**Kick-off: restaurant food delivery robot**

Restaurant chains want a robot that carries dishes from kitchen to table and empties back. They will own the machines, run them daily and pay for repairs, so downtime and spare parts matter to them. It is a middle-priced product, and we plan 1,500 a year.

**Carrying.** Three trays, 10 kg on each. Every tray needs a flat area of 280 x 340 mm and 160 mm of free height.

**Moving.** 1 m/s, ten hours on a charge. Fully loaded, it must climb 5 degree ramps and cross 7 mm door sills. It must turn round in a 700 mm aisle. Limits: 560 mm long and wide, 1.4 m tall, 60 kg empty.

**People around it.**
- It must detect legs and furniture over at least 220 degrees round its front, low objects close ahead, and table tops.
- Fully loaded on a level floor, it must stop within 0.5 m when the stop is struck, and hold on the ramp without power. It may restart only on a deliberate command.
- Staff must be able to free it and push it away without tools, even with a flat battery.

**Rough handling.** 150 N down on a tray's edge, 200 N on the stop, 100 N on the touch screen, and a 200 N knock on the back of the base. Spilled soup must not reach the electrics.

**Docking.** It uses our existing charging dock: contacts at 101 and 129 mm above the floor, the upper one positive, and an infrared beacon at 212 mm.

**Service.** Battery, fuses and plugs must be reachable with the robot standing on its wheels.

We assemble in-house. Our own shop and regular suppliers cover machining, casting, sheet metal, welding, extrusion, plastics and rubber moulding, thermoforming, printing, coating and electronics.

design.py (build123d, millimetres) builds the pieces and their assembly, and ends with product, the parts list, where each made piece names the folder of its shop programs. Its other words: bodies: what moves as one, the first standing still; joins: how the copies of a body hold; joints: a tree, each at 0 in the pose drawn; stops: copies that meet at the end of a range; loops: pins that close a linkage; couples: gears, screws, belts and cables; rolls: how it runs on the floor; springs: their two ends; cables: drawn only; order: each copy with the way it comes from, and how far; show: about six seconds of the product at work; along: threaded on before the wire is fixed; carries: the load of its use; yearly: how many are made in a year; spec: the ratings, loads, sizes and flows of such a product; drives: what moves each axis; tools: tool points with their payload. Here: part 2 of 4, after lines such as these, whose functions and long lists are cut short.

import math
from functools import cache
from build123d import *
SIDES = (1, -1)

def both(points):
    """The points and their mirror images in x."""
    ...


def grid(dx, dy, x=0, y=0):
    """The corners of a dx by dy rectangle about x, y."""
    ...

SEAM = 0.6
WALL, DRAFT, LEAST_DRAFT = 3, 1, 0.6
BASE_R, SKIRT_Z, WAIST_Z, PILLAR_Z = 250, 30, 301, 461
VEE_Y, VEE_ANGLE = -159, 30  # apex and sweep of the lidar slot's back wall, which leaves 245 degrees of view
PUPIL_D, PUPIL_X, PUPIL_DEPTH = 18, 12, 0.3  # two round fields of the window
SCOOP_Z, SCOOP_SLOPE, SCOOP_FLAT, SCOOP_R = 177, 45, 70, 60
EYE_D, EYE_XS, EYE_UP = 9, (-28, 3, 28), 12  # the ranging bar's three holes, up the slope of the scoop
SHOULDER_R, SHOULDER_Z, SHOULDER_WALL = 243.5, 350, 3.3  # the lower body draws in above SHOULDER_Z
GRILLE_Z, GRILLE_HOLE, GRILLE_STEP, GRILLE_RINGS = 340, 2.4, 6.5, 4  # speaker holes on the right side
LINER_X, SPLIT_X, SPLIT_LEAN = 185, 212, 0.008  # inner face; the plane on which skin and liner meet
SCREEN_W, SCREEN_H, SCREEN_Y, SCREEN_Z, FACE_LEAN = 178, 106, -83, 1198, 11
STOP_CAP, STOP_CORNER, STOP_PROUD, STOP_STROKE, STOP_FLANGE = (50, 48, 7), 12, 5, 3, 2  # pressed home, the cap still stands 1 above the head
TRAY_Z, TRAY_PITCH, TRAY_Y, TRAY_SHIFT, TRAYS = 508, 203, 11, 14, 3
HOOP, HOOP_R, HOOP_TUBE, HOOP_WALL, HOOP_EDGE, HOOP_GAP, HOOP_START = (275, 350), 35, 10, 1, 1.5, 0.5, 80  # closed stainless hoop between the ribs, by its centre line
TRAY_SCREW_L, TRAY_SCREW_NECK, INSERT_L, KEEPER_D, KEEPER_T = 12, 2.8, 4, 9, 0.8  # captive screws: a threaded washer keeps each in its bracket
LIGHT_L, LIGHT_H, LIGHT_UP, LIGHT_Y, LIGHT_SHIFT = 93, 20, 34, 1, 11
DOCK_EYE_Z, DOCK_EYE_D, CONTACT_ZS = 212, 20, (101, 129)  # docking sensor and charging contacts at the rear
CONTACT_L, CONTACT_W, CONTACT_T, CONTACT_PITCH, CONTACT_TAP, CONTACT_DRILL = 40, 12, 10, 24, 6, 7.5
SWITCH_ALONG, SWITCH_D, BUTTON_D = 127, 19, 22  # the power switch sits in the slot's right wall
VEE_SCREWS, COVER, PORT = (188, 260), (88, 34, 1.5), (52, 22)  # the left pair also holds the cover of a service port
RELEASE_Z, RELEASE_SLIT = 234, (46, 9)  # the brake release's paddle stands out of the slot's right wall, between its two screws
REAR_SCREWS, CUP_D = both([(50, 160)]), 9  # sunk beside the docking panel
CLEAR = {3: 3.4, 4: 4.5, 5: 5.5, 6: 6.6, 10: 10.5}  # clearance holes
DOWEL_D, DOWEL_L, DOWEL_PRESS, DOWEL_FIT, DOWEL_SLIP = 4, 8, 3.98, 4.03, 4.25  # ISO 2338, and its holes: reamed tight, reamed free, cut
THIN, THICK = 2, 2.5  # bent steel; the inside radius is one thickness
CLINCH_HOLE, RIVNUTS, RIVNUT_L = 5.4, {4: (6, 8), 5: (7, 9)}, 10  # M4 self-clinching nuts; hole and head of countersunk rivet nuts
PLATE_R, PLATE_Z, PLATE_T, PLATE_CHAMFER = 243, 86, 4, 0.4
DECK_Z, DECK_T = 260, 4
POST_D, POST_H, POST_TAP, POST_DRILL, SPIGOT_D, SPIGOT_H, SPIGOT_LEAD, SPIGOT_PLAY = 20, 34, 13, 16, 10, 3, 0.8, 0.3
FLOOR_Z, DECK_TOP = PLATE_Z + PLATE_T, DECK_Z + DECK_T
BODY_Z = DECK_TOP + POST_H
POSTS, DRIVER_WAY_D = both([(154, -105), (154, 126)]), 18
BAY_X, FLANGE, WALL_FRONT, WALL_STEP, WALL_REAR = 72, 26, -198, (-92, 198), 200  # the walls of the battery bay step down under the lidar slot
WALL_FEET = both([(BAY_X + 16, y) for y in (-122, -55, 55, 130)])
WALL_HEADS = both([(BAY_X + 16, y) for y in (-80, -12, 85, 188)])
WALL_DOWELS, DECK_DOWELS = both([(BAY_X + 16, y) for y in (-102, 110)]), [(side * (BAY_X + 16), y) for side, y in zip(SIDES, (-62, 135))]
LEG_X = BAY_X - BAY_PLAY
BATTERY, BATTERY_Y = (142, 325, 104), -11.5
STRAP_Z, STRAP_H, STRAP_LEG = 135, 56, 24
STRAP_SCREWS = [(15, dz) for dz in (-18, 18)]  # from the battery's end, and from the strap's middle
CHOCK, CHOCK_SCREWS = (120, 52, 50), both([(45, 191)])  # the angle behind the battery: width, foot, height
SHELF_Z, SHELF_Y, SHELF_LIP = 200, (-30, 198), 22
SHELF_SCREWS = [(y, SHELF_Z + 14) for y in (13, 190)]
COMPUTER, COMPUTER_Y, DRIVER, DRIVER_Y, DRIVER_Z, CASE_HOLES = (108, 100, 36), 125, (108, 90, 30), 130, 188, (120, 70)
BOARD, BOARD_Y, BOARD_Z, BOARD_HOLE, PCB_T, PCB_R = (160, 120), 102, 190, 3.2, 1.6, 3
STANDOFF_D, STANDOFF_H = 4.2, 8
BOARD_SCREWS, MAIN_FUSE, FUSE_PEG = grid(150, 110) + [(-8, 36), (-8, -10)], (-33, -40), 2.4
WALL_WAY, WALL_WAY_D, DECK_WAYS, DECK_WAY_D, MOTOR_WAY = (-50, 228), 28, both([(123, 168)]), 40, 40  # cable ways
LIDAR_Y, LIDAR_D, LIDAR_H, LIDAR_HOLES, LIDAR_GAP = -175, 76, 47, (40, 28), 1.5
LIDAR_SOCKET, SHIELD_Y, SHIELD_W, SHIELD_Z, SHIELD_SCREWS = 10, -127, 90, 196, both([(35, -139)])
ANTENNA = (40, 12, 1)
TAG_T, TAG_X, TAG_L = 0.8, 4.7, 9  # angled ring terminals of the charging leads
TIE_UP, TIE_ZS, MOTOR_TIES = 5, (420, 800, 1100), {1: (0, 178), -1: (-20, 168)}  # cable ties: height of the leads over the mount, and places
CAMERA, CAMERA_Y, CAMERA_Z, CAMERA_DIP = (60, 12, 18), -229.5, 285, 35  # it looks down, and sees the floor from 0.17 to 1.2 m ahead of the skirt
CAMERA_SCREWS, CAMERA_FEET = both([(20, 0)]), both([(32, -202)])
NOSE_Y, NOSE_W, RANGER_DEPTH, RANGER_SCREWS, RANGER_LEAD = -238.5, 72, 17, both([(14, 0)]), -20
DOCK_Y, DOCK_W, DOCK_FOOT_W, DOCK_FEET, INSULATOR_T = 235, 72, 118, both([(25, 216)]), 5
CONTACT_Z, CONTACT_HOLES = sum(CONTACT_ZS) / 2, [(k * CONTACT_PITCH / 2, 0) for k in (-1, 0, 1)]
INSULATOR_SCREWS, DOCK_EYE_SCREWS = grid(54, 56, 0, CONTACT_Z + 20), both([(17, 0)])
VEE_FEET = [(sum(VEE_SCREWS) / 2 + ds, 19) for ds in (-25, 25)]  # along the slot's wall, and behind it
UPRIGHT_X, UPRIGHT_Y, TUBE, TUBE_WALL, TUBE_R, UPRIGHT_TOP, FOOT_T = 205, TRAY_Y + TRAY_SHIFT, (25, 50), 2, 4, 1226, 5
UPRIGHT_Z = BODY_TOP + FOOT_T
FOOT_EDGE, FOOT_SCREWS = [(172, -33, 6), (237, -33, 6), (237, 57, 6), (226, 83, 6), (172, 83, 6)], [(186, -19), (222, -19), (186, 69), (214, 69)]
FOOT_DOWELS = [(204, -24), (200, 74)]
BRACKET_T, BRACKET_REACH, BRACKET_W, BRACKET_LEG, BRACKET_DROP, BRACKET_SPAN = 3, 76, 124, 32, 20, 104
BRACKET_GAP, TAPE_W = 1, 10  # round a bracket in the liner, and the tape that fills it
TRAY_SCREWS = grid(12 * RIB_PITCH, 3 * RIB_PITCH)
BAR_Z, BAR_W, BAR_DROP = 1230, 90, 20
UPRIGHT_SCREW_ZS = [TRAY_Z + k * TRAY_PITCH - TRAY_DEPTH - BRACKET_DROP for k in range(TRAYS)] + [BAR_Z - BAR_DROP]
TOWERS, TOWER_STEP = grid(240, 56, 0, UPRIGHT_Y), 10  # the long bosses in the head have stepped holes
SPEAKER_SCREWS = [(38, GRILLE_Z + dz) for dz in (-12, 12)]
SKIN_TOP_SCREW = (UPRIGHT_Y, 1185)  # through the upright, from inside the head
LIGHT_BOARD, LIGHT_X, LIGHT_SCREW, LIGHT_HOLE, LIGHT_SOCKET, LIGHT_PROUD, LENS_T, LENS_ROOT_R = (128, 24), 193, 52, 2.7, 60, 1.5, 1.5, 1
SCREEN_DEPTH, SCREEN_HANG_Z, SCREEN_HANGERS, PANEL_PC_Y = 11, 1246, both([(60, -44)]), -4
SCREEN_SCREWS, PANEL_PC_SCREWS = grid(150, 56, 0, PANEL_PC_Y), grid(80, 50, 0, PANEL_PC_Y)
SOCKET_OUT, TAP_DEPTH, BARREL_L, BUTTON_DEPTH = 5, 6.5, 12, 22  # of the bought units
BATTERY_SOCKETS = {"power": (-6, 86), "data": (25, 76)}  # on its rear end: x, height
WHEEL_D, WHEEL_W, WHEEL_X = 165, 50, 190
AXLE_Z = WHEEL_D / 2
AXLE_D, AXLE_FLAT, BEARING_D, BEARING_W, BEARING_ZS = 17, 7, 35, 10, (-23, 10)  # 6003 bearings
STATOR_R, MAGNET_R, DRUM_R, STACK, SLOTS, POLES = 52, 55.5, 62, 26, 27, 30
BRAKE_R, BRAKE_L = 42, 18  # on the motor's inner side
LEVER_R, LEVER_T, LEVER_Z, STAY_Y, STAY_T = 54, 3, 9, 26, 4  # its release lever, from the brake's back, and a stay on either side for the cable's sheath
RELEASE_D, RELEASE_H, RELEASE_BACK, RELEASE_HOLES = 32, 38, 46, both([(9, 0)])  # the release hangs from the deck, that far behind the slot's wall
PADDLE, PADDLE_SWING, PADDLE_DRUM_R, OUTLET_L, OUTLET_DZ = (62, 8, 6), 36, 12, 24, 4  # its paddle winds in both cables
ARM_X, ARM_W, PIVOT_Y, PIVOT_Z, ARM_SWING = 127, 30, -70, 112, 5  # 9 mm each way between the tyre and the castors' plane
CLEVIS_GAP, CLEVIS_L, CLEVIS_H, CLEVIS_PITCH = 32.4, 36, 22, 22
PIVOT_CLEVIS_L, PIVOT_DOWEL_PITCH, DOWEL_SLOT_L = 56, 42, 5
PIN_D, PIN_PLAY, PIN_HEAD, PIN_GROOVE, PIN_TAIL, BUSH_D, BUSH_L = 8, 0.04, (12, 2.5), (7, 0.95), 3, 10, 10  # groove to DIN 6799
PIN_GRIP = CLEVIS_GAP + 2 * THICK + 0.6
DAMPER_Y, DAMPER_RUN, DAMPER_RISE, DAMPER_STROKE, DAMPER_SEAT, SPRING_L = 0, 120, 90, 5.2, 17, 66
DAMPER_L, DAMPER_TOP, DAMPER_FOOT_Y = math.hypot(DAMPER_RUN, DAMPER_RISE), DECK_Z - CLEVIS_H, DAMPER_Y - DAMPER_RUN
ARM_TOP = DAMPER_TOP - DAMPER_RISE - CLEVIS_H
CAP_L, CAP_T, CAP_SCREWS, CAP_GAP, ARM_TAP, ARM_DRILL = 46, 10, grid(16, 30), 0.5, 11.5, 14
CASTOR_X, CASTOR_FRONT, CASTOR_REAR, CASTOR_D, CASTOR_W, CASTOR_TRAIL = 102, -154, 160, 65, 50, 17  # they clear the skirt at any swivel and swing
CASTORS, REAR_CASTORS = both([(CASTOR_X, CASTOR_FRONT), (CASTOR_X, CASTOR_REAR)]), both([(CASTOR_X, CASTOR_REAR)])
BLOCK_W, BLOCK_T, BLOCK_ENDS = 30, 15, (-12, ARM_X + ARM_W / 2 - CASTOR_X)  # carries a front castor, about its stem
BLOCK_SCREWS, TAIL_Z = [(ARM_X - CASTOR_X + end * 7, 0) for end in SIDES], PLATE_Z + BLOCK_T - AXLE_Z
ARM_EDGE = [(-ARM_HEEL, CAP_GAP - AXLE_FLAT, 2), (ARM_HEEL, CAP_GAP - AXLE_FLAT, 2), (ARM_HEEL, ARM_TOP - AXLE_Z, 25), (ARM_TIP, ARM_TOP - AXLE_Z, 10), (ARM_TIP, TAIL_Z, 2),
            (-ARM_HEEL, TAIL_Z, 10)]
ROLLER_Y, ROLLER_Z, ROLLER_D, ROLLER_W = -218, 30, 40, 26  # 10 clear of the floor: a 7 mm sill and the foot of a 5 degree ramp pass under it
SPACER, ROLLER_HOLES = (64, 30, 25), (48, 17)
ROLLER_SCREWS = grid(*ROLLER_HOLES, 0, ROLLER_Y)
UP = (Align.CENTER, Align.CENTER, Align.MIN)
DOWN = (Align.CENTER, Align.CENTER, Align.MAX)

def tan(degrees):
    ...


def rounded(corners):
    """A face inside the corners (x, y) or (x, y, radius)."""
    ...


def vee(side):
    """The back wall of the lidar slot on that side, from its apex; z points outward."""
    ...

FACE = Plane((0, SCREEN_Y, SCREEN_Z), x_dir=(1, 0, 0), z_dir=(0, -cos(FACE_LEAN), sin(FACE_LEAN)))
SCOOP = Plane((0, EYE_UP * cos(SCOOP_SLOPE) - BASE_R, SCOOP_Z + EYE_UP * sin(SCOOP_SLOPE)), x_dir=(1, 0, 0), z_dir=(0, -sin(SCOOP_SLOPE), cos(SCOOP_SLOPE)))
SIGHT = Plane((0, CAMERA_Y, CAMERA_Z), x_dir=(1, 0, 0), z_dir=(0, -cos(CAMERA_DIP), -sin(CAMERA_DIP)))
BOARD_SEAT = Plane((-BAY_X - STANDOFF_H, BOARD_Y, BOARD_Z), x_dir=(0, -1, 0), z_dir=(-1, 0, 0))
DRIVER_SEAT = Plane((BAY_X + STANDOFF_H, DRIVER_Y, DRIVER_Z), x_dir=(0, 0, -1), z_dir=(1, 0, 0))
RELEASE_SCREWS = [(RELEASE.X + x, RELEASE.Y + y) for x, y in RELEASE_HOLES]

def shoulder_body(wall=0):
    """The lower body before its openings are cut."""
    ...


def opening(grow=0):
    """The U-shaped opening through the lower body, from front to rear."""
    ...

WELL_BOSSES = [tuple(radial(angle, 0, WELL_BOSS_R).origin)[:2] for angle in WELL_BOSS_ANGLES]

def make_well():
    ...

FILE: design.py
def make_diffuser():
    """A cup over the LEDs, standing on its board; its shoulder lies behind the liner."""
    shoulder, top = LIGHT_X - LINER_X - WALL, LIGHT_X - LINER_X + LIGHT_PROUD
    with BuildPart() as part:
        with BuildSketch():
            SlotOverall(LIGHT_L + 2.4, LIGHT_H + 2.4)
        extrude(amount=shoulder, taper=DRAFT)
        with BuildSketch(Plane.XY.offset(shoulder)):
            SlotOverall(LIGHT_L, LIGHT_H)
        extrude(amount=top - shoulder, taper=DRAFT)
        fillet(part.edges().group_by(Axis.Z)[-1], 1.2)
        with BuildSketch():
            SlotOverall(LIGHT_L - 2 * LENS_T, LIGHT_H - 2 * LENS_T)
        extrude(amount=top - 2, taper=DRAFT, mode=Mode.SUBTRACT)
        fillet(part.faces().filter_by(Plane.XY).sort_by(Axis.Z)[-2].edges(), LENS_ROOT_R)
    return part.part


# ---------------------------------------------------------------- sheet metal
def bent(line, t):
    """The section of a sheet whose middle follows the line, bent with an inside radius of one thickness."""
    points = [Vector(p) for p in line]
    lefts = [(b - a).normalized().rotate(Axis.Z, 90) for a, b in zip(points, points[1:])]
    faces = {1: [], -1: []}
    for k, point in enumerate(points):
        a, b = lefts[max(k - 1, 0)], lefts[min(k, len(lefts) - 1)]
        for side, turn in ((side, side * a.cross(b).Z) for side in SIDES):
            at = point + (a + b) * (side * t / 2 / (1 + a.dot(b)))
            faces[side].append((at.X, at.Y, 0 if abs(turn) < 1e-6 else t if turn > 0 else 2 * t))
    return rounded(faces[1] + faces[-1][::-1])


def holes(plane, places, d, depth):
    """Cuts holes of diameter d through the piece in hand, reaching that depth to both sides of the plane."""
    add([Solid.make_cylinder(d / 2, 2 * depth, Plane(plane.from_local_coords((u, v, -depth)), z_dir=plane.z_dir)) for u, v in places], mode=Mode.SUBTRACT)


def tapped(plane, places, d, pitch, thread, drilled):
    """Cuts blind tapped holes down from the plane: the thread at its major diameter, and the drill's hole beyond it."""
    core = (d - pitch) / 2
    for u, v in places:
        down = Plane(plane.from_local_coords((u, v, 0)), z_dir=-plane.z_dir)
        add([Solid.make_cylinder(d / 2, thread, down), Solid.make_cylinder(core, drilled, down), Solid.make_cone(core, 0, core * tan(31), down.offset(drilled))], mode=Mode.SUBTRACT)


def clevis_screws(y, pitch=CLEVIS_PITCH):
    return both([(ARM_X, y + end * pitch / 2) for end in SIDES])


def sided(places, side):
    return [p for p in places if p[0] * side > 0]


PIVOT_DOWELS = clevis_screws(PIVOT_Y, PIVOT_DOWEL_PITCH)
VEE_HANGERS = [tuple(vee(side).from_local_coords((side * s, 0, -depth)))[:2] for side in SIDES for s, depth in VEE_FEET]
BATTERY_FRONT, BATTERY_REAR = BATTERY_Y - BATTERY[1] / 2, BATTERY_Y + BATTERY[1] / 2
STRAP_HOLES = [(BATTERY_FRONT - dy, STRAP_Z + dz) for dy, dz in STRAP_SCREWS]


def make_bottom_plate():
    level = Plane.XY.offset(PLATE_Z)
    with BuildPart() as part:
        with BuildSketch(level):
            Circle(PLATE_R)
            arm_x, wheel_x, arm_y, wheel_y = BAY_X + FLANGE + 4, WHEEL_X - WHEEL_W / 2 - 4, 52, AXLE_Z + 9
            seat_x, seat_y = ARM_X + ARM_W / 2 + 1, PIVOT_Y + PIVOT_CLEVIS_L / 2 + 4  # a tongue carries the pivot clevis
            rear = [(BAY_X + 5, MOTOR_WAY / 2, 8), (arm_x, MOTOR_WAY / 2, 5), (arm_x, arm_y, 10), (wheel_x, arm_y, 5), (wheel_x, wheel_y, 10), (BASE_R, wheel_y, 0)]
            front = [(x, -y, r) for x, y, r in rear]
            front[2:3] = [(arm_x, seat_y, 5), (seat_x, seat_y, 3), (seat_x, -arm_y, 3)]
            for side in SIDES:  # room for motor lead, arm and wheel
                add(rounded([(side * x, y, r) for x, y, r in rear + front[::-1]]), mode=Mode.SUBTRACT)
            with GridLocations(0, 115, 1, 2):
                with Locations((0, BATTERY_Y)):
                    RectangleRounded(80, 85, 15, mode=Mode.SUBTRACT)  # air for the battery
            with Locations(*both([(CASTOR_X + sum(BLOCK_ENDS) / 2, CASTOR_FRONT)])):  # the castor blocks swing here
                RectangleRounded(BLOCK_ENDS[1] - BLOCK_ENDS[0] + 6, BLOCK_W + 10, 4, mode=Mode.SUBTRACT)
        extrude(amount=PLATE_T)
        chamfer(part.edges().group_by(Axis.Z)[0], PLATE_CHAMFER)  # a hand under the skirt meets these edges
        holes(level, REAR_CASTORS, CLEAR[10], PLATE_T)
        holes(level, ROLLER_SCREWS + WALL_FEET + clevis_screws(PIVOT_Y), CLEAR[5], PLATE_T)
        holes(level, POSTS, DRIVER_WAY_D, PLATE_T)  # a driver reaches the deck through these
        holes(level, DOCK_FEET + CHOCK_SCREWS, 4, PLATE_T)
        holes(level, PIVOT_DOWELS + WALL_DOWELS, DOWEL_PRESS, PLATE_T)
    return part.part


def make_deck():
    level = Plane.XY.offset(DECK_Z)
    with BuildPart() as part:
        with BuildSketch(level):
            Circle(PLATE_R)
            with Locations((0, CAMERA_Y - 19)):
                RectangleRounded(CAMERA[0] + 8, 40, 3, mode=Mode.SUBTRACT)
            with Locations(*both([(178, 58)])):  # what leaks in drains here, clear of the electrics
                RectangleRounded(80, 80, 15, mode=Mode.SUBTRACT)
        extrude(amount=DECK_T)
        holes(level, DECK_WAYS, DECK_WAY_D, DECK_T)
        holes(level, POSTS, SPIGOT_D + SPIGOT_PLAY, DECK_T)
        holes(level, WALL_HEADS + VEE_HANGERS + SHIELD_SCREWS + RELEASE_SCREWS, CLEAR[4], DECK_T)
        holes(level, grid(*LIDAR_HOLES, 0, LIDAR_Y), CLEAR[3], DECK_T)
        holes(level, clevis_screws(DAMPER_Y), CLEAR[5], DECK_T)
        holes(level, CAMERA_FEET, 4, DECK_T)
        holes(level, DECK_DOWELS, DOWEL_PRESS, DECK_T)
    return part.part


def make_body_plate():
    level = Plane.XY.offset(BODY_Z)
    with BuildPart() as part:
        with BuildSketch(level):
            Circle(PLATE_R)
            with Locations((0, 122)):
                RectangleRounded(170, 140, 30, mode=Mode.SUBTRACT)
            with Locations((0, -100)):
                RectangleRounded(220, 160, 30, mode=Mode.SUBTRACT)
        extrude(amount=PLATE_T)
        holes(level, DECK_WAYS, DECK_WAY_D, PLATE_T)
        holes(level, POSTS, SPIGOT_D + SPIGOT_PLAY, PLATE_T)
        holes(level, both(FOOT_DOWELS), DOWEL_PRESS, PLATE_T)
        holes(level, WELL_BOSSES, CLEAR[4], PLATE_T)
        holes(level, both(FOOT_SCREWS), CLEAR[6], PLATE_T)
    return part.part


def bay_wall(hand, seat, standoffs):
    """The left (1) or right (-1) wall, with holes for the M3 self-clinching standoffs under that seat."""
    web, low, high = BAY_X + THIN / 2, FLOOR_Z + THIN / 2, DECK_Z - THIN / 2
    side = Plane.YZ.offset(web)
    with BuildPart() as part:
        with BuildSketch(Plane.XZ.offset(-WALL_REAR)):
            add(bent([(BAY_X + FLANGE, low), (web, low), (web, high), (BAY_X + FLANGE, high)], THIN))
        extrude(amount=WALL_REAR - WALL_FRONT)
        with BuildSketch(side):
            with Locations(WALL_STEP):
                RectangleRounded(120, 100, 5, align=(Align.MAX, Align.MIN))
            with Locations((CASTOR_FRONT - 19, FLOOR_Z + 8), (CASTOR_REAR + 20, FLOOR_Z + 8)):  # the foot ends short of the castors
                RectangleRounded(80, 30, 2, align=(Align.CENTER, Align.MAX))
            with Locations((0, FLOOR_Z + 8)):  # the motor's lead rises here
                RectangleRounded(MOTOR_WAY, 30, 2, align=(Align.CENTER, Align.MAX))
            with Locations(*STRAP_HOLES):  # slots: the strap is set against the battery
                SlotOverall(9, CLEAR[4])
        extrude(amount=FLANGE + 1, both=True, mode=Mode.SUBTRACT)
        holes(side, SHELF_SCREWS, CLEAR[4], THIN)
        holes(side, [WALL_WAY], WALL_WAY_D, THIN)
        holes(Plane.XY.offset(low), WALL_FEET, CLEAR[5], THIN)
        holes(Plane.XY.offset(high), WALL_HEADS, CLINCH_HOLE, THIN)
        if hand < 0:
            mirror(about=Plane.YZ, mode=Mode.REPLACE)
        holes(Plane.XY.offset(low), WALL_DOWELS, DOWEL_SLIP, THIN)
        holes(Plane.XY.offset(high), DECK_DOWELS, DOWEL_SLIP, THIN)
        holes(seat, standoffs, STANDOFF_D, STANDOFF_H + 1)
    return part.part


def make_wall_left():
    return bay_wall(1, DRIVER_SEAT, grid(*CASE_HOLES))


def make_wall_right():
    return bay_wall(-1, BOARD_SEAT, BOARD_SCREWS)


def make_battery_strap():
    """About the middle of the face that bears on the battery."""
    leg = LEG_X - THIN / 2
    with BuildPart() as part:
        with BuildSketch():
            add(bent([(-leg, STRAP_LEG), (-leg, THIN / 2), (leg, THIN / 2), (leg, STRAP_LEG)], THIN))
        extrude(amount=STRAP_H / 2, both=True)
        holes(Plane.YZ, STRAP_SCREWS, CLINCH_HOLE, BAY_X)
    return part.part


CASE_SCREWS = grid(*CASE_HOLES, 0, COMPUTER_Y)


def make_shelf():
    leg, floor = LEG_X - THIN / 2, SHELF_Z + THIN / 2
    with BuildPart() as part:
        with BuildSketch(Plane.XZ.offset(-SHELF_Y[1])):
            add(bent([(-leg, SHELF_Z + SHELF_LIP), (-leg, floor), (leg, floor), (leg, SHELF_Z + SHELF_LIP)], THIN))
        extrude(amount=SHELF_Y[1] - SHELF_Y[0])
        holes(Plane.YZ, SHELF_SCREWS, CLINCH_HOLE, BAY_X)
        holes(Plane.XY.offset(floor), CASE_SCREWS, CLINCH_HOLE, THIN)
    return part.part


def make_battery_chock():
    width, foot, height = CHOCK
    back, floor = BATTERY_REAR + THIN / 2, FLOOR_Z + THIN / 2
    with BuildPart() as part:
        with BuildSketch(Plane.YZ):
            add(bent([(BATTERY_REAR + foot, floor), (back, floor), (back, FLOOR_Z + height)], THIN))
        extrude(amount=width / 2, both=True)
        holes(Plane.XY.offset(floor), CHOCK_SCREWS, CLEAR[4], THIN)
    return part.part


def make_port_cover():
    with BuildPart() as part:
        with BuildSketch():
            RectangleRounded(*COVER[:2], 2)
        extrude(amount=COVER[2])
        holes(Plane.XY, [(s - sum(VEE_SCREWS) / 2, 0) for s in VEE_SCREWS], CLEAR[4], COVER[2])
    return part.part


def make_nose_bracket():
    slope = SCOOP.offset(-RANGER_DEPTH - THIN / 2)
    foot, tip = FLOOR_Z + THIN / 2, slope.from_local_coords((0, 8, 0))
    with BuildPart() as part:
        with BuildSketch(Plane.YZ):
            add(bent([(ROLLER_Y + 17, foot), (NOSE_Y, foot), (NOSE_Y, tip.Z - (tip.Y - NOSE_Y) * tan(SCOOP_SLOPE)), (tip.Y, tip.Z)], THIN))
        extrude(amount=NOSE_W / 2, both=True)
        holes(Plane.XY.offset(foot), ROLLER_SCREWS, CLEAR[5], THIN)
        holes(slope, RANGER_SCREWS, CLEAR[3], THIN)
    return part.part


def make_dock_bracket():
    """Its wide legs take a knock on the rear shell."""
    foot, back, shoulder = FLOOR_Z + THICK / 2, Plane.XZ.offset(THICK / 2 - DOCK_Y), REAR_SCREWS[0][1]
    with BuildPart() as part:
        with BuildSketch(Plane.YZ):
            add(bent([(DOCK_Y - 30, foot), (DOCK_Y - THICK / 2, foot), (DOCK_Y - THICK / 2, shoulder)], THICK))
        extrude(amount=DOCK_FOOT_W / 2, both=True)
        with BuildSketch(back):  # shoulders for the rear shell, and a tongue for the docking sensor
            with Locations((0, shoulder)):
                RectangleRounded(DOCK_FOOT_W, 24, 4)
                Rectangle(DOCK_W, DOCK_EYE_Z + 16 - shoulder, align=(Align.CENTER, Align.MIN))
        extrude(amount=THICK / 2, both=True)
        with BuildSketch(back):  # window for the contacts' screws and terminals, right through the bend
            with Locations((0, CONTACT_Z - 4)):
                RectangleRounded(CONTACT_L, 58, 3)
        extrude(amount=9, both=True, mode=Mode.SUBTRACT)
        holes(Plane.XY.offset(foot), DOCK_FEET, CLEAR[4], THICK)
        holes(back, INSULATOR_SCREWS + REAR_SCREWS, CLINCH_HOLE, THICK)
        holes(back, [(x, DOCK_EYE_Z) for x, _ in DOCK_EYE_SCREWS], CLEAR[3], THICK)
        holes(back, [(0, DOCK_EYE_Z)], 14, THICK)
    return part.part


def make_insulator():
    face = Plane.XZ.offset(-DOCK_Y)
    with BuildPart() as part:
        with BuildSketch(face):
            with Locations((0, CONTACT_Z + 17)):
                RectangleRounded(DOCK_W, 80, 4)
            with Locations(*[(0, z) for z in CONTACT_ZS]):  # the terminals lie right on the brass
                SlotOverall(14, 8, mode=Mode.SUBTRACT)
        extrude(amount=-INSULATOR_T)
        holes(face, INSULATOR_SCREWS, CLEAR[4], INSULATOR_T)
        holes(face, both([(CONTACT_PITCH / 2, z) for z in CONTACT_ZS]), 3.6, INSULATOR_T)
    return part.part


def make_camera_bracket():
    foot, back = DECK_TOP + THIN / 2, SIGHT.offset(-THIN / 2)
    tip = back.from_local_coords((0, 7, 0))
    with BuildPart() as part:
        with BuildSketch(Plane.YZ):
            add(bent([(CAMERA_FEET[0][1] + 8, foot), (tip.Y + (tip.Z - foot) * tan(CAMERA_DIP), foot), (tip.Y, tip.Z)], THIN))
        extrude(amount=CAMERA_FEET[0][0] + 9, both=True)
        holes(Plane.XY.offset(foot), CAMERA_FEET, CLEAR[4], THIN)
        holes(back, CAMERA_SCREWS, CLEAR[3], THIN)
    return part.part


def make_slot_bracket():
    """Hangs from the deck behind the slot's wall, about the point on that wall between its two screws."""
    middle, top = sum(VEE_SCREWS) / 2, DECK_Z - vee(1).origin.Z - THIN / 2
    with BuildPart() as part:
        with BuildSketch(Plane.YZ):
            add(bent([(-8, -WALL - THIN / 2), (top, -WALL - THIN / 2), (top, -27)], THIN))
        extrude(amount=VEE_SCREWS[1] - middle + 10, both=True)
        with BuildSketch():
            RectangleRounded(*PORT, 3)
        extrude(amount=-2 * WALL, mode=Mode.SUBTRACT)
        holes(Plane.XY.offset(-WALL), [(s - middle, 0) for s in VEE_SCREWS], CLINCH_HOLE, THIN)
        holes(Plane.XZ.offset(-top), [(s - middle, -depth) for s, depth in VEE_FEET], CLINCH_HOLE, THIN)
    return part.part


def make_lidar_shield():
    """Screens the opening behind the lidar."""
    back, top = Plane.XZ.offset(-SHIELD_Y - THIN / 2), DECK_Z - THIN / 2
    with BuildPart() as part:
        with BuildSketch(Plane.YZ):
            add(bent([(back.origin.Y, SHIELD_Z), (back.origin.Y, top), (SHIELD_Y - 20, top)], THIN))
        extrude(amount=SHIELD_W / 2, both=True)
        with BuildSketch(back):  # notches for the lidar with its plug, and for the ranging bar's lead
            with Locations((0, DECK_Z)):
                RectangleRounded(54, 2 * LIDAR_SOCKET + 12, 3)
            with Locations((RANGER_LEAD, SHIELD_Z)):
                Circle(8)
        extrude(amount=25, both=True, mode=Mode.SUBTRACT)
        holes(Plane.XY.offset(top), SHIELD_SCREWS, CLINCH_HOLE, THIN)
    return part.part


def make_clevis(length=CLEVIS_L, bore=PIN_D + 0.2):
    """About the middle of its underside; the pin lies along x."""
    cheek = (CLEVIS_GAP + THICK) / 2
    with BuildPart() as part:
        with BuildSketch(Plane.XZ):
            add(bent([(-cheek, CLEVIS_H + 10), (-cheek, THICK / 2), (cheek, THICK / 2), (cheek, CLEVIS_H + 10)], THICK))
        extrude(amount=length / 2, both=True)
        fillet(part.edges().filter_by(Axis.X).group_by(Axis.Z)[-1], 14)
        holes(Plane.YZ, [(0, CLEVIS_H)], bore, CLEVIS_GAP)
        holes(Plane.XY, [(0, end * CLEVIS_PITCH / 2) for end in SIDES], CLEAR[5], THICK)
    return part.part


def make_pivot_clevis(slotted=True):
    """Its bore (H7) and its dowel holes are reamed in one jig after bending: they set the wheel's direction within 0.2 degrees.
    One hole is then milled out to a slot, which takes up the scatter of the dowels' distance; the clevis serves either way round."""
    with BuildPart() as part:
        add(make_clevis(PIVOT_CLEVIS_L, PIN_D))
        holes(Plane.XY, [(0, end * PIVOT_DOWEL_PITCH / 2) for end in SIDES], DOWEL_FIT, THICK)
        if slotted:
            with BuildSketch():
                with Locations((0, PIVOT_DOWEL_PITCH / 2)):
                    SlotOverall(DOWEL_SLOT_L, DOWEL_FIT, rotation=90)
            extrude(amount=THICK, mode=Mode.SUBTRACT)
    return part.part


def make_axle_cap():
    """Presses on the flat of the motor's axle."""
    with BuildPart() as part:
        with BuildSketch():
            Rectangle(ARM_W, CAP_L)
        extrude(amount=-CAP_T)
        holes(Plane.XY, CAP_SCREWS, CLEAR[5], CAP_T)
    return part.part


def make_foot():
    with BuildPart() as part:
        with BuildSketch():
            add(rounded(FOOT_EDGE))
        extrude(amount=FOOT_T / 2, both=True)
        holes(Plane.XY, FOOT_SCREWS, CLEAR[6], FOOT_T)
        holes(Plane.XY, FOOT_DOWELS, DOWEL_SLIP, FOOT_T)
        holes(Plane.XY, [(UPRIGHT_X + TUBE[0] / 2, UPRIGHT_Y)], 12, FOOT_T)  # drains the tube
    return part.part

def make_tray_bracket():
    """Its leg lies on x = 0 and the tray on z = 0; each level takes another pair of the five holes."""
    middle = -BRACKET_T / 2
    with BuildPart() as part:
        with BuildSketch(Plane.XZ):
            add(bent([(-BRACKET_REACH, middle), (middle, middle), (middle, -BRACKET_LEG)], BRACKET_T))
        extrude(amount=BRACKET_W / 2, both=True)
        fillet(part.edges().filter_by(Axis.Z).group_by(Axis.X)[0], 10)
        holes(Plane.YZ, [(k * TRAY_SHIFT, -BRACKET_DROP) for k in range(-2, 3)], CLEAR[5], BRACKET_T)
        holes(Plane.YZ, both([(BRACKET_SPAN / 2, -BRACKET_DROP)]), CLEAR[4], BRACKET_T)
        holes(Plane.XY, [(x - UPRIGHT_X, y) for x, y in TRAY_SCREWS[:2]], CLEAR[6], BRACKET_T)  # wide, for the scatter of tray and frame
    return part.part


def make_crossbar():
    top, end, lip = BAR_Z - THICK / 2, UPRIGHT_X - THICK / 2, (BAR_W - THICK) / 2
    with BuildPart() as part:
        with BuildSketch(Plane.XZ.offset(-UPRIGHT_Y)):
            add(bent([(-end, BAR_Z - BAR_DROP - 11), (-end, top), (end, top), (end, BAR_Z - BAR_DROP - 11)], THICK))
        extrude(amount=TUBE[1] / 2, both=True)
        with BuildSketch(Plane.YZ):
            add(bent([(UPRIGHT_Y - lip, BAR_Z - BAR_DROP), (UPRIGHT_Y - lip, top), (UPRIGHT_Y + lip, top), (UPRIGHT_Y + lip, BAR_Z - BAR_DROP)], THICK))
        extrude(amount=UPRIGHT_X - 35, both=True)
        with BuildSketch(Plane.XY.offset(top)):
            with Locations((0, UPRIGHT_Y)):
                SlotOverall(190, 46)
        extrude(amount=THICK, both=True, mode=Mode.SUBTRACT)
        holes(Plane.XY.offset(top), TOWERS, CLEAR[4], THICK)
        holes(Plane.YZ, [(UPRIGHT_Y + side * TRAY_SHIFT, BAR_Z - BAR_DROP) for side in SIDES], CLEAR[5], UPRIGHT_X)
    return part.part


def make_screen_bracket():
    back, top = FACE.offset(-SCREEN_DEPTH - THIN / 2), SCREEN_HANG_Z - THIN / 2
    low = back.from_local_coords((0, -40, 0))
    with BuildPart() as part:
        with BuildSketch(Plane.YZ):
            add(bent([(low.Y, low.Z), (low.Y + (top - low.Z) * tan(FACE_LEAN), top), (SCREEN_HANGERS[0][1] + 9, top)], THIN))
        extrude(amount=SCREEN_SCREWS[0][0] + 7, both=True)
        with BuildSketch(back):  # the screen's flat cable passes here
            with Locations((0, PANEL_PC_Y)):
                RectangleRounded(60, 40, 6)
        extrude(amount=THIN, both=True, mode=Mode.SUBTRACT)
        holes(back, SCREEN_SCREWS, CLEAR[3], THIN)
        holes(back, PANEL_PC_SCREWS, STANDOFF_D, THIN)  # for M3 self-clinching standoffs
        holes(Plane.XY.offset(top), SCREEN_HANGERS, CLEAR[4], THIN)
    return part.part


# ---------------------------------------------------------------- sawn, milled and turned pieces
UPRIGHT_HOLES = [(-1, RIVNUTS[5], [(end * TRAY_SHIFT, z - UPRIGHT_Z) for z in UPRIGHT_SCREW_ZS for end in SIDES]),
                 (1, RIVNUTS[4], [(UPRIGHT_Y - y, z - UPRIGHT_Z) for y, z in SPEAKER_SCREWS])]


def make_upright():
    """Box tube standing on z = 0, its inner face toward -x."""
    with BuildPart() as part:
        with BuildSketch():
            RectangleRounded(*TUBE, TUBE_R)
            offset(amount=-TUBE_WALL, mode=Mode.SUBTRACT)
        extrude(amount=UPRIGHT_TOP - UPRIGHT_Z)
        for side, (hole, head), places in UPRIGHT_HOLES:
            with Locations(*[Plane((side * TUBE[0] / 2, y, z), z_dir=(side, 0, 0)) for y, z in places]):
                CounterSinkHole(hole / 2, head / 2, 2 * TUBE_WALL, 90)
        holes(Plane.YZ, [(0, SKIN_TOP_SCREW[1] - UPRIGHT_Z)], CLEAR[3], TUBE[0])
    return part.part


def make_tray_hoop():
    """Half a hoop of square tube, about the hoop's middle; two halves are welded end to end beside opposite corners, where they carry least."""
    x, y = (size / 2 for size in HOOP)
    with BuildPart() as part:
        with BuildSketch(Plane.YZ.offset(HOOP_START)):
            with Locations((y, 0)):
                RectangleRounded(HOOP_TUBE, HOOP_TUBE, HOOP_EDGE)
            offset(amount=-HOOP_WALL, mode=Mode.SUBTRACT)
        with BuildLine():
            FilletPolyline((HOOP_START, y), (-x, y), (-x, -y), (-HOOP_START, -y), radius=HOOP_R)
        sweep()
    return part.part


def make_arm():
    """About the wheel's axis, which lies along x."""
    with BuildPart() as part:
        with BuildSketch(Plane.YZ):
            add(rounded(ARM_EDGE))
            with Locations((0, -10)):
                SlotCenterToCenter(20, AXLE_D, rotation=90, mode=Mode.SUBTRACT)
        extrude(amount=ARM_W / 2, both=True)
        holes(Plane.YZ, [(PIVOT_Y, PIVOT_Z - AXLE_Z)], BUSH_D, ARM_W)  # H7, the bushes are pressed in
        chamfer([e for e in part.edges().filter_by(GeomType.CIRCLE) if e.is_closed], 0.5)
        tapped(Plane.XY.offset(ARM_TOP - AXLE_Z), [(0, y) for _, y in clevis_screws(DAMPER_FOOT_Y)[:2]], 5, 0.8, ARM_TAP, ARM_DRILL)
        tapped(Plane((0, 0, CAP_GAP - AXLE_FLAT), x_dir=(1, 0, 0), z_dir=(0, 0, -1)), CAP_SCREWS, 5, 0.8, ARM_TAP, ARM_DRILL)
        tapped(Plane((CASTOR_X - ARM_X, CASTOR_FRONT, TAIL_Z), x_dir=(1, 0, 0), z_dir=(0, 0, -1)), BLOCK_SCREWS, 5, 0.8, ARM_TAP, ARM_DRILL)
    return part.part


def make_castor_block():
    """About the castor's stem, on its underside."""
    with BuildPart() as part:
        with BuildSketch():
            with Locations((sum(BLOCK_ENDS) / 2, 0)):
                Rectangle(BLOCK_ENDS[1] - BLOCK_ENDS[0], BLOCK_W)
        extrude(amount=BLOCK_T)
        holes(Plane.XY, [(0, 0)], 10, BLOCK_T)  # M10
        holes(Plane.XY, BLOCK_SCREWS, CLEAR[5], BLOCK_T)
    return part.part


def make_charge_contact():
    """Charging contact, standing on its back."""
    with BuildPart() as part:
        with BuildSketch():
            SlotOverall(CONTACT_L, CONTACT_W)
        extrude(amount=CONTACT_T)
        chamfer(part.edges().group_by(Axis.Z)[-1], 0.5)
        tapped(Plane((0, 0, 0), x_dir=(1, 0, 0), z_dir=(0, 0, -1)), CONTACT_HOLES, 3, 0.5, CONTACT_TAP, CONTACT_DRILL)
    return part.part


def make_pin():
    """Clevis pin; the shank runs from under the head toward +z."""
    with BuildPart() as part:
        Cylinder(PIN_HEAD[0] / 2, PIN_HEAD[1], align=DOWN)
        Cylinder((PIN_D - PIN_PLAY) / 2, PIN_GRIP + PIN_TAIL, align=UP)
        chamfer(part.edges().group_by(Axis.Z)[-1], 0.5)
        with BuildSketch(Plane.XY.offset(PIN_GRIP)):
            Circle(PIN_D)
            Circle(PIN_GROOVE[0] / 2, mode=Mode.SUBTRACT)
        extrude(amount=PIN_GROOVE[1], mode=Mode.SUBTRACT)
    return part.part


def make_post():
    """Its spigots locate it in deck and body plate."""
    with BuildPart() as part:
        Cylinder(POST_D / 2, POST_H, align=UP)
        chamfer(part.edges().filter_by(GeomType.CIRCLE), 0.5)
        with Locations((0, 0, POST_H / 2)):
            Cylinder(SPIGOT_D / 2, POST_H + 2 * SPIGOT_H)
        rims = part.edges().filter_by(GeomType.CIRCLE).sort_by(Axis.Z)
        chamfer([rims[0], rims[-1]], SPIGOT_LEAD)
        for end in (Plane.XY.offset(POST_H + SPIGOT_H), -Plane.XY.offset(-SPIGOT_H)):
            tapped(end, [(0, 0)], 6, 1, POST_TAP, POST_DRILL)
    return part.part


def make_roller_spacer():
    with BuildPart() as part:
        Box(*SPACER, align=UP)
        holes(Plane.XY, grid(*ROLLER_HOLES), CLEAR[5], SPACER[2])
    return part.part


# ---------------------------------------------------------------- the maker's boards
def make_power_board():
    with BuildPart() as part:
        with BuildSketch():
            RectangleRounded(*BOARD, PCB_R)
        extrude(amount=PCB_T)
        holes(Plane.XY, BOARD_SCREWS, BOARD_HOLE, PCB_T)
        holes(Plane.XY, [MAIN_FUSE], FUSE_PEG, PCB_T)
    return part.part


def make_light_board():
    with BuildPart() as part:
        with BuildSketch():
            RectangleRounded(*LIGHT_BOARD, PCB_R)
        extrude(amount=PCB_T)
        holes(Plane.XY, both([(LIGHT_SCREW, 0)]), LIGHT_HOLE, PCB_T)
    return part.part


# ---------------------------------------------------------------- bought units
def turned(profile):
    """A body of revolution about z from corners (r, z) or (r, z, radius)."""
    with BuildPart() as part:
        with BuildSketch(Plane.XZ):
            add(rounded(profile))
        revolve(axis=Axis.Z)
    return part.part


def ring(bore, d, z0, z1):
    return turned([(bore / 2, z0), (d / 2, z0), (d / 2, z1), (bore / 2, z1)])


# Hub motor, about the middle of the wheel, z outward
AXLE_END, BRAKE_BACK = ARM_X - ARM_W / 2 - WHEEL_X, -WHEEL_W / 2 - BRAKE_L


def make_motor_axle():
    """Hollow for the lead, with the flat toward -y and the web that carries the stator."""
    r, inner, outer = AXLE_D / 2, BEARING_ZS[0] + BEARING_W, BEARING_ZS[1]
    with BuildPart() as part:
        add(turned([(4, AXLE_END), (r - 0.5, AXLE_END), (r, AXLE_END + 0.5), (r, inner), (11, inner), (11, -2), (30, -2), (30, 2), (11, 2), (11, outer), (r, outer),
                    (r, outer + BEARING_W), (0, outer + BEARING_W), (0, -3), (4, -3)]))
        with Locations((0, -AXLE_FLAT, AXLE_END)):
            Box(AXLE_D, 5, ARM_W + 2, align=(Align.CENTER, Align.MAX, Align.MIN), mode=Mode.SUBTRACT)
        holes(Plane.XZ.offset(-7), [(0, -6.5)], 6, 6)
    return part.part


@cache
def make_motor_stator():
    with BuildPart() as part:
        with BuildSketch():
            Circle(37)
            with PolarLocations(0, SLOTS):
                add(rounded([(35, -2.4), (50, -2.4), (50.4, -4.8), (STATOR_R - 0.2, -4.8), (STATOR_R - 0.2, 4.8), (50.4, 4.8), (50, 2.4), (35, 2.4)]))
            Circle(30, mode=Mode.SUBTRACT)
        extrude(amount=STACK / 2, both=True)
    return part.part


def make_motor_winding():
    with BuildPart() as part:
        with PolarLocations(43.7, SLOTS):
            Box(11, 9.6, STACK + 8)
        add(make_motor_stator(), mode=Mode.SUBTRACT)
    return part.part


def make_motor_encoder():
    """Board with the magnetic encoder's chip and three Hall sensors."""
    with BuildPart() as part:
        add(ring(22, 56, -11.2, -10))
        with PolarLocations(21, 4, angular_range=160):
            with Locations((0, 0, -11.2)):
                Box(4, 4, 1, align=DOWN)
    return part.part


def make_motor_magnets():
    with BuildPart() as part:
        add(ring(2 * STATOR_R + 1.2, 2 * MAGNET_R, -STACK / 2, STACK / 2))
        with PolarLocations(STATOR_R, POLES):
            Box(5, 1, STACK, mode=Mode.SUBTRACT)
    return part.part


def make_motor_drum():
    seat, top = BEARING_ZS[1], WHEEL_W / 2
    return turned([(0, top), (DRUM_R, top, 2), (DRUM_R, -19), (MAGNET_R, -19), (MAGNET_R, top - 4), (22, top - 4), (22, seat), (BEARING_D / 2, seat),
                   (BEARING_D / 2, seat + BEARING_W), (14, seat + BEARING_W), (14, top - 3), (0, top - 3)])


def make_motor_cover():
    seat, low = BEARING_ZS[0], -WHEEL_W / 2
    with BuildPart() as part:
        add(turned([(14, low), (DRUM_R, low), (DRUM_R, -19), (MAGNET_R - 3, -19), (MAGNET_R - 3, low + 3), (23, low + 3), (23, seat + BEARING_W), (BEARING_D / 2, seat + BEARING_W),
                    (BEARING_D / 2, seat), (14, seat)]))
        with BuildSketch(Plane.XY.offset(low)):  # six sunk screws
            with PolarLocations(DRUM_R - 4, 6):
                Circle(3.2)
                Circle(2.7, mode=Mode.SUBTRACT)
                RegularPolygon(1.4, 6)
        extrude(amount=2, mode=Mode.SUBTRACT)
    return part.part


def cam_ring(play=0):
    return ring(2 * (BRAKE_R - 3 - play), 2 * (BRAKE_R + play), *(BRAKE_BACK + LEVER_Z + end * (LEVER_T / 2 + play) for end in (-1, 1)))


def make_brake():
    """Coil, springs and plates in their case on the axle."""
    with BuildPart() as part:
        add(turned([(r, BRAKE_BACK + z) for r, z in ((AXLE_D / 2, 0), (BRAKE_R, 0), (BRAKE_R, 17), (21, 17), (21, 14.5), (37, 14.5), (37, 11.5), (AXLE_D / 2, 11.5))]))
        with Locations(*both([(STAY_Y, LEVER_R + 5, BRAKE_BACK + LEVER_Z)])):  # stays
            Box(STAY_T, 30, 9, align=(Align.CENTER, Align.MAX, Align.CENTER))
        add(cam_ring(0.1), mode=Mode.SUBTRACT)
        holes(Plane.YZ, [(LEVER_R, BRAKE_BACK + LEVER_Z)], 2, BRAKE_R)
    return part.part


def make_brake_lever():
    """Turned either way, its ring of ramps lifts the brake's pressure plate; the brake's springs turn it back."""
    with BuildPart() as part:
        add(cam_ring())
        with Locations((0, LEVER_R + 5, BRAKE_BACK + LEVER_Z)):
            Box(8, LEVER_R + 7 - BRAKE_R, LEVER_T, align=(Align.CENTER, Align.MAX, Align.CENTER))
    return part.part


def make_brake_disc():
    """On the hub of the motor's cover."""
    return turned([(r, BRAKE_BACK + z) for r, z in ((14, 11.7), (36, 11.7), (36, 14.3), (19, 14.3), (19, BRAKE_L), (14, BRAKE_L))])


def make_tyre():
    with BuildPart() as part:
        add(turned([(DRUM_R, 2 - WHEEL_W / 2), (AXLE_Z, -WHEEL_W / 2, 10), (AXLE_Z, WHEEL_W / 2, 10), (DRUM_R, WHEEL_W / 2 - 2)]))
        add([ring(WHEEL_D - 4, WHEEL_D + 2, z - 1, z + 1) for z in (-11, -4, 4, 11)], mode=Mode.SUBTRACT)
    return part.part


# Brake release, about the middle of its drum
def paddle(turn=0, play=0):
    """Drum and paddle, turned that far from rest."""
    reach, width, height = PADDLE
    with BuildPart() as part:
        with BuildSketch():
            Circle(PADDLE_DRUM_R + play)
            with Locations(Rot(0, 0, PADDLE_SWING / 2 - VEE_ANGLE - turn)):
                RectangleRounded(width, reach, 3, align=(Align.CENTER, Align.MAX))
        extrude(amount=height / 2 + play, both=True)
    return part.part


def make_release_case():
    top = Plane.XY.offset(DECK_Z - RELEASE_Z)
    with BuildPart() as part:
        with Locations(top):
            Cylinder(RELEASE_D / 2, RELEASE_H, align=DOWN)
        with BuildSketch(Plane.XZ):  # adjusters for the two sheaths
            with Locations(*[(PADDLE_DRUM_R, side * OUTLET_DZ) for side in SIDES]):
                Circle(3)
        extrude(amount=-OUTLET_L)
        add([paddle(k * PADDLE_SWING / 2, 0.1) for k in range(3)], mode=Mode.SUBTRACT)
        holes(top, RELEASE_HOLES, 4, TAP_DEPTH)
    return part.part


def make_release_paddle():
    return paddle()


# Coil-over damper: the body about its upper eye, the rod about its lower one
PISTON_Z, PISTON_H = 58, 6


def damper_eye():
    with BuildPart() as part:
        Cylinder(10, 14, rotation=(0, 90, 0))
        Cylinder(6.5, ARM_W + 2, rotation=(0, 90, 0))
    return part.part


def make_damper_body():
    low, high = (PISTON_Z - DAMPER_L + end * (DAMPER_STROKE + PISTON_H / 2) for end in (-1, 1))
    collar = DAMPER_SEAT + SPRING_L - DAMPER_L
    with BuildPart() as part:
        add(damper_eye())
        add(turned([(0, -6), (6, -6), (6, -DAMPER_SEAT), (8.5, -DAMPER_SEAT), (8.5, collar + 4), (14, collar + 4), (14, collar), (8.5, collar), (8.5, low - 8), (3.05, low - 8),
                    (3.05, low), (6.55, low), (6.55, high), (0, high)]))
        holes(Plane.YZ, [(0, 0)], PIN_D + 0.05, ARM_W)
    return part.part


def make_damper_rod():
    low, high = PISTON_Z - PISTON_H / 2, PISTON_Z + PISTON_H / 2
    with BuildPart() as part:
        add(damper_eye())
        add(turned([(0, 6), (6, 6), (6, DAMPER_SEAT - 4), (14, DAMPER_SEAT - 4), (14, DAMPER_SEAT), (3, DAMPER_SEAT), (3, low), (6.5, low), (6.5, high), (0, high)]))
        holes(Plane.YZ, [(0, 0)], PIN_D + 0.05, ARM_W)
    return part.part


# Twin-wheel castor, about its swivel axis on the floor
def make_castor_stem():
    with BuildPart() as part:
        add(turned([(0, 52), (6, 52), (6, 55), (5, 55), (5, PLATE_Z + 17), (4, PLATE_Z + 18), (0, PLATE_Z + 18)]))
        with BuildSketch(Plane.XY.offset(PLATE_Z)):
            RegularPolygon(9.5, 6, major_radius=False)
        extrude(amount=-8)
    return part.part


def make_castor_fork():
    with BuildPart() as part:
        with BuildSketch(Plane.YZ):
            with Locations((CASTOR_TRAIL, CASTOR_D / 2)):
                Circle(CASTOR_D / 2 - 4)
            add(rounded([(-10, 34), (34, 48), (12, PLATE_Z - 10, 4), (-10, PLATE_Z - 10)]))
        extrude(amount=8, both=True)
        add(ring(0, 24, CASTOR_D + 1, PLATE_Z - 8))
        add(turned([(0, 51.9), (6.1, 51.9), (6.1, 55.1), (5.05, 55.1), (5.05, PLATE_Z), (0, PLATE_Z)]), mode=Mode.SUBTRACT)
        holes(Plane.YZ, [(CASTOR_TRAIL, CASTOR_D / 2)], 8.1, 10)
    return part.part


def make_castor_wheels():
    r, w = CASTOR_D / 2, CASTOR_W / 2
    half = [(4, 8.2, 0), (9, 8.2, 0), (9, 9, 0), (r, 9, 3), (r, w, 5), (r - 7, w, 0), (r - 8, w - 1.5, 0), (r - 9, w, 0), (0, w, 0)]
    return turned(half + [(x, -z, radius) for x, z, radius in half[::-1]])


def make_roller_fork():
    top, cheek = PLATE_Z - SPACER[2] - ROLLER_Z, ROLLER_W / 2 + 0.3
    with BuildPart() as part:
        with BuildSketch(Plane.XY.offset(top)):
            RectangleRounded(*SPACER[:2], 5)
        extrude(amount=-THICK)
        with BuildSketch(Plane.YZ.offset(cheek), Plane.YZ.offset(-cheek - THIN)):
            add(rounded([(-15, top), (-7, -8, 6), (7, -8, 6), (15, top)]))
        extrude(amount=THIN)
        holes(Plane.YZ, [(0, 0)], 6.1, ROLLER_W)
        holes(Plane.XY.offset(top), grid(*ROLLER_HOLES), CLEAR[5], THICK)
    return part.part


def make_roller():
    w = ROLLER_W / 2
    half = [(ROLLER_D / 2, w, 4), (3, w, 0), (3, w + 2.5, 0), (0, w + 2.5, 0)]
    return turned(half + [(x, -z, radius) for x, z, radius in half[::-1]])


def make_battery():
    with BuildPart() as part:
        Box(*BATTERY, align=UP)
        fillet(part.edges(), 4)
        with Locations(*[(x, BATTERY[1] / 2, z) for x, z in BATTERY_SOCKETS.values()]):
            Box(16, 16, 9)  # XT60 and RS485 sockets
    return part.part


def make_case(size, sockets, screw):
    """A finned case on a flange, with sockets (x, end, z)."""
    with BuildPart() as part:
        with BuildSketch():
            RectangleRounded(CASE_HOLES[0] + 12, size[1], 4)
        extrude(amount=THIN)
        Box(*size, align=UP)
        with BuildSketch(Plane.XY.offset(size[2])):
            with GridLocations(8, 0, 12, 1):
                Rectangle(5, size[1])
        extrude(amount=-6, mode=Mode.SUBTRACT)
        with Locations(*[(x, end * size[1] / 2, z) for x, end, z in sockets.values()]):
            Box(11, 2 * SOCKET_OUT, 9)
        holes(Plane.XY, grid(*CASE_HOLES), CLEAR[screw], THIN)
    return part.part


def make_lidar():
    """Hangs from z = 0."""
    r = LIDAR_D / 2
    with BuildPart() as part:
        add(turned([(0, 0), (r, 0), (r, -16), (r - 1, -16), (r - 3, -LIDAR_H, 4), (0, -LIDAR_H)]))
        with Locations((0, r, -LIDAR_SOCKET)):
            Box(12, 2 * SOCKET_OUT, 8)
        holes(Plane.XY, grid(*LIDAR_HOLES), 3, TAP_DEPTH)
    return part.part


def make_depth_camera():
    """Lying on its back."""
    with BuildPart() as part:
        with BuildSketch():
            RectangleRounded(CAMERA[0], CAMERA[2], 5)
        extrude(amount=CAMERA[1])
        holes(Plane.XY.offset(CAMERA[1]), both([(PUPIL_X, 0)]), 10, 1.5)
        holes(Plane.XY, CAMERA_SCREWS, 3, TAP_DEPTH)
    return part.part


def make_ranger():
    """The depth camera that looks up for table tops, about the middle of the scoop."""
    with BuildPart() as part:
        with BuildSketch(Plane.XY.offset(-RANGER_DEPTH)):
            RectangleRounded(NOSE_W - 2, 12, 3)
        extrude(amount=10)
        with Locations(*[(x, 0) for x in EYE_XS]):
            add(ring(0, EYE_D + 1, -8, -WALL - 0.5))
        holes(Plane.XY.offset(-RANGER_DEPTH), RANGER_SCREWS, 3, TAP_DEPTH)
    return part.part


def make_dock_sensor():
    with BuildPart() as part:
        with BuildSketch():
            RectangleRounded(44, 26, 4)
        extrude(amount=9)
        add(turned([(0, -6), (5, -6), (5, 1), (DOCK_EYE_D / 2, 1), (DOCK_EYE_D / 2, BASE_R - DOCK_Y, 1), (0, BASE_R - DOCK_Y)]))
        holes(Plane.XY, DOCK_EYE_SCREWS, 3, TAP_DEPTH)
    return part.part


def make_speaker():
    """Boxed speaker with one ear toward -x, lying on its back."""
    with BuildPart() as part:
        with BuildSketch():
            RectangleRounded(56, 50, 8)
        extrude(amount=12)
        with BuildSketch():
            with Locations((-30, 0)):
                RectangleRounded(30, 36, 4)
        extrude(amount=THIN)
        add(turned([(0, 9), (7, 8), (22, 12), (0, 12)]), mode=Mode.SUBTRACT)
        holes(Plane.XY, [(-y, z - GRILLE_Z) for y, z in SPEAKER_SCREWS], CLEAR[4], THIN)
    return part.part


def make_screen():
    with BuildPart() as part:
        with BuildSketch():
            RectangleRounded(SCREEN_W, SCREEN_H, 1.7)
        extrude(amount=-WALL)
        Box(165, 100, SCREEN_DEPTH, align=DOWN)
        holes(Plane.XY.offset(-SCREEN_DEPTH), SCREEN_SCREWS, 3, TAP_DEPTH)
    return part.part


def make_interface_computer():
    with BuildPart() as part:
        with BuildSketch():
            RectangleRounded(90, 60, 3)
        extrude(amount=PCB_T)
        Box(36, 36, 9, align=UP)
        with GridLocations(6, 0, 5, 1):
            with Locations((0, 0, 9)):
                Box(3, 36, 8, mode=Mode.SUBTRACT)
        with Locations(*grid(78, 16), *both([(22, 24)]), (0, 24)):
            Box(12, 10, 8, align=UP)
        holes(Plane.XY, [(x, y - PANEL_PC_Y) for x, y in PANEL_PC_SCREWS], 3.2, PCB_T)
    return part.part


def make_button(bezel, height, barrel, inner=0):
    """A panel unit: its bezel above z = 0, with a ring round the button or lens, and its threaded barrel below."""
    with BuildPart() as part:
        Cylinder(bezel / 2, height, align=UP)
        fillet(part.edges().group_by(Axis.Z)[-1], height / 2)
        Cylinder(barrel / 2, BARREL_L, align=DOWN)
        Cylinder(barrel / 2 - 2, BUTTON_DEPTH, align=DOWN)
        if inner:
            add(ring(inner, inner + 2, height - 0.5, height), mode=Mode.SUBTRACT)
    return part.part


def stop_plunger(play=0, stroke=0):
    top = STOP_FLANGE + STOP_STROKE
    return turned([(0, top), (6 + play, top), (6 + play, -12), (7 + play, -12), (7 + play, -14 - stroke), (0, -14 - stroke)])


def make_stop_switch():
    with BuildPart() as part:
        add(make_button(36, STOP_FLANGE, BUTTON_D))
        add(stop_plunger(0.1, STOP_STROKE), mode=Mode.SUBTRACT)
    return part.part


def make_stop_cap():
    """One push latches it down; the next lets it up, but the power board keeps the stop until it is reset."""
    with BuildPart() as part:
        with BuildSketch(Plane.XY.offset(STOP_FLANGE + STOP_STROKE)):
            RectangleRounded(*STOP_CAP[:2], STOP_CORNER)
        extrude(amount=STOP_CAP[2])
        fillet(part.edges().group_by(Axis.Z)[-1], 1.5)
        add(stop_plunger())
    return part.part


def make_grommet(hole, t):
    r = hole / 2
    return turned([(r - 2, -1.5), (r + 1.5, -1.5, 1), (r + 1.5, 0), (r, 0), (r, t), (r + 3, t), (r + 3, t + 2, 1), (r - 2, t + 2)])


def make_antenna():
    with BuildPart() as part:
        with BuildSketch():
            RectangleRounded(*ANTENNA[:2], 1.5)
        extrude(amount=ANTENNA[2])
    return part.part


def make_ring_terminal():
    with BuildPart() as part:
        with BuildSketch():
            Circle(3)
            Rectangle(TAG_X, 2.6, align=(Align.MIN, Align.CENTER))
        extrude(amount=TAG_T)
        with Locations((TAG_X, 0)):
            Cylinder(1.6, TAG_L, align=UP)
        holes(Plane.XY, [(0, 0)], 3.2, TAG_T)
    return part.part


def make_cable_tie():
    """On its mount; the leads run along y."""
    with BuildPart() as part:
        Box(16, 16, 1.2, align=UP)
        with BuildSketch(Plane.XZ):  # one loop for all, though each is drawn tight on its leads
            with Locations((0, TIE_UP)):
                SlotOverall(14, 9.2)
                SlotOverall(12, 7.2, mode=Mode.SUBTRACT)
        extrude(amount=1.8, both=True)
    return part.part


def make_foam_strip():
    with BuildPart() as part:
        Box(20, 130, SHELF_Z - FLOOR_Z - BATTERY[2], align=DOWN)
    return part.part


# Foam tape, drawn as it is squeezed, shuts the seams that a spill runs over
def make_well_seal():
    """Between the well's front edge and the lower body."""
    with BuildPart() as part:
        add(shoulder_body(SHOULDER_WALL - WALL))
        add(shoulder_body(SHOULDER_WALL), mode=Mode.SUBTRACT)
        split(bisect_by=Plane.XZ)
        add(opening(SEAM / 2), mode=Mode.INTERSECT)
        add(opening(-SEAM / 2), mode=Mode.SUBTRACT)
    return part.part


def make_liner_seal(side):
    """On the well's upper edge, under the liner."""
    edge = next(face for face in make_well().faces().group_by(Axis.Z, tol_digits=2)[-1] if face.center().X * side > 0)
    with BuildPart() as part:
        extrude(edge, amount=SEAM, dir=(0, 0, 1))
    return part.part


def make_bracket_seal():
    """Wound round a tray bracket where it passes the liner."""
    with BuildPart() as part:
        with BuildSketch(Plane.YZ.offset(LINER_X - UPRIGHT_X)):
            with Locations((0, -BRACKET_T / 2)):
                RectangleRounded(BRACKET_W + 2 * BRACKET_GAP, BRACKET_T + 2 * BRACKET_GAP, BRACKET_GAP)
                Rectangle(BRACKET_W, BRACKET_T, mode=Mode.SUBTRACT)
        extrude(amount=TAPE_W)
    return part.part


def make_waist_seal():
    return ring(2 * (BASE_R - WALL), 2 * BASE_R - 1, WAIST_Z - SEAM, WAIST_Z + SEAM)


# ---------------------------------------------------------------- standard parts
def make_button_screw(d, length):
    """ISO 7380."""
    head, height, key = {3: (5.7, 1.65, 2), 4: (7.6, 2.2, 2.5), 5: (9.5, 2.75, 3), 6: (10.5, 3.3, 4)}[d]
    with BuildPart() as part:
        add(turned([(0, -length), (0.38 * d, -length), (d / 2, 0.12 * d - length), (d / 2, 0), (head / 2, 0), (head / 2, 0.35 * height, 0.3 * height), (0.7 * key, height), (0, height)]))
        with BuildSketch(Plane.XY.offset(height)):
            RegularPolygon(key / 2, 6, major_radius=False)
        extrude(amount=-0.6 * height, mode=Mode.SUBTRACT)
    return part.part


def make_flange_screw():
    """ISO 7380-2 M6x12."""
    with BuildPart() as part:
        add(make_button_screw(6, 12))
        Cylinder(6.8, 1.2, align=UP)
    return part.part


def make_dowel():
    with BuildPart() as part:
        Cylinder(DOWEL_D / 2, DOWEL_L, align=UP)
        chamfer(part.edges().filter_by(GeomType.CIRCLE), 0.4)
    return part.part


def make_tapping_screw(d, length):
    with BuildPart() as part:
        add(turned([(0, -length), (0.1 * d, -length), (d / 2, 0.8 * d - length), (d / 2, 0), (0.95 * d, 0), (0.95 * d, 0.83 * d, 0.35 * d), (0, 0.83 * d)]))
        with BuildSketch(Plane.XY.offset(0.83 * d)):
            Rectangle(d, 0.2 * d)
            Rectangle(0.2 * d, d)
        extrude(amount=-0.4 * d, mode=Mode.SUBTRACT)
    return part.part


def make_thumb_screw(length=8):
    """DIN 653 M4."""
    with BuildPart() as part:
        add(turned([(0, -length), (1.6, -length), (2, 0.5 - length), (2, 0), (8, 0), (8, 3.5, 0.5), (0, 3.5)]))
        with PolarLocations(8.3, 12):
            Cylinder(1, 3.5, align=UP, mode=Mode.SUBTRACT)
    return part.part


def make_tray_screw():
    """Its neck runs free in the threaded washer, which its tip can't pass."""
    with BuildPart() as part:
        add(make_thumb_screw(TRAY_SCREW_L))
        add(ring(TRAY_SCREW_NECK, CLEAR[4], INSERT_L - TRAY_SCREW_L, 0), mode=Mode.SUBTRACT)
    return part.part


def make_nut(d, flats, height, collar=0):
    with BuildPart() as part:
        with BuildSketch():
            RegularPolygon(flats / 2, 6, major_radius=False)
        extrude(amount=height)
        Cylinder(flats / 2 - 0.5, height + collar, align=UP)
        holes(Plane.XY, [(0, 0)], d, height + collar)
    return part.part


def make_clinch_nut():
    return turned([(2, -0.9), (CLINCH_HOLE / 2, -0.9), (CLINCH_HOLE / 2, 0), (3.95, 0), (3.95, 2), (2, 2)])


def make_rivet_nut(d):
    """Flush with z = 0."""
    r, head = (size / 2 for size in RIVNUTS[d])  # without the bulge that setting raises behind the wall
    return turned([(d / 2 + 0.2, 0), (head, 0), (r, r - head), (r, -RIVNUT_L), (d / 2, -RIVNUT_L), (d / 2, -4), (d / 2 + 0.2, -4)])


def make_clip():
    """DIN 6799 for a 7 mm groove, open toward +x."""
    with BuildPart() as part:
        add(ring(PIN_GROOVE[0], 14, 0, 0.9))
        with BuildSketch():
            add(rounded([(0, -2.9), (3, -2.9), (8, -4.5), (8, 4.5), (3, 2.9), (0, 2.9)]))
        extrude(amount=1, mode=Mode.SUBTRACT)
    return part.part


def make_bush():
    """Oversize for an H7 hole; the clevis shuts its flange in."""
    r, seat = PIN_D / 2 + 0.02, BUSH_D / 2 + 0.03
    return turned([(r, 1), (7.5, 1), (7.5, 0), (seat, 0), (seat, 0.5 - BUSH_L), (seat - 0.3, -BUSH_L), (r, -BUSH_L)])


# ---------------------------------------------------------------- where the copies stand: piece, then a tag for each set of copies
X, Y, Z = Vector(1, 0, 0), Vector(0, 1, 0), Vector(0, 0, 1)
HANDS = {"left": 1, "right": -1}
CORNERS = dict(zip(("front left", "rear left", "front right", "rear right"), CASTORS))
HERE = {"": [Location()]}
STANCE = -90


def stood(vector):
    """A point or direction of the robot as it stands."""
    return [round(v, 5) + 0.0 for v in Vector(vector).rotate(Axis.Z, STANCE)]


def at(point, way):
    """A place whose z points that way."""
    return Plane(point, z_dir=way).location


def on_level(places, z, way=Z):
    return [at((x, y, z), way) for x, y in places]


def on_side(places, x, way):
    return [at((x, y, z), way) for y, z in places]
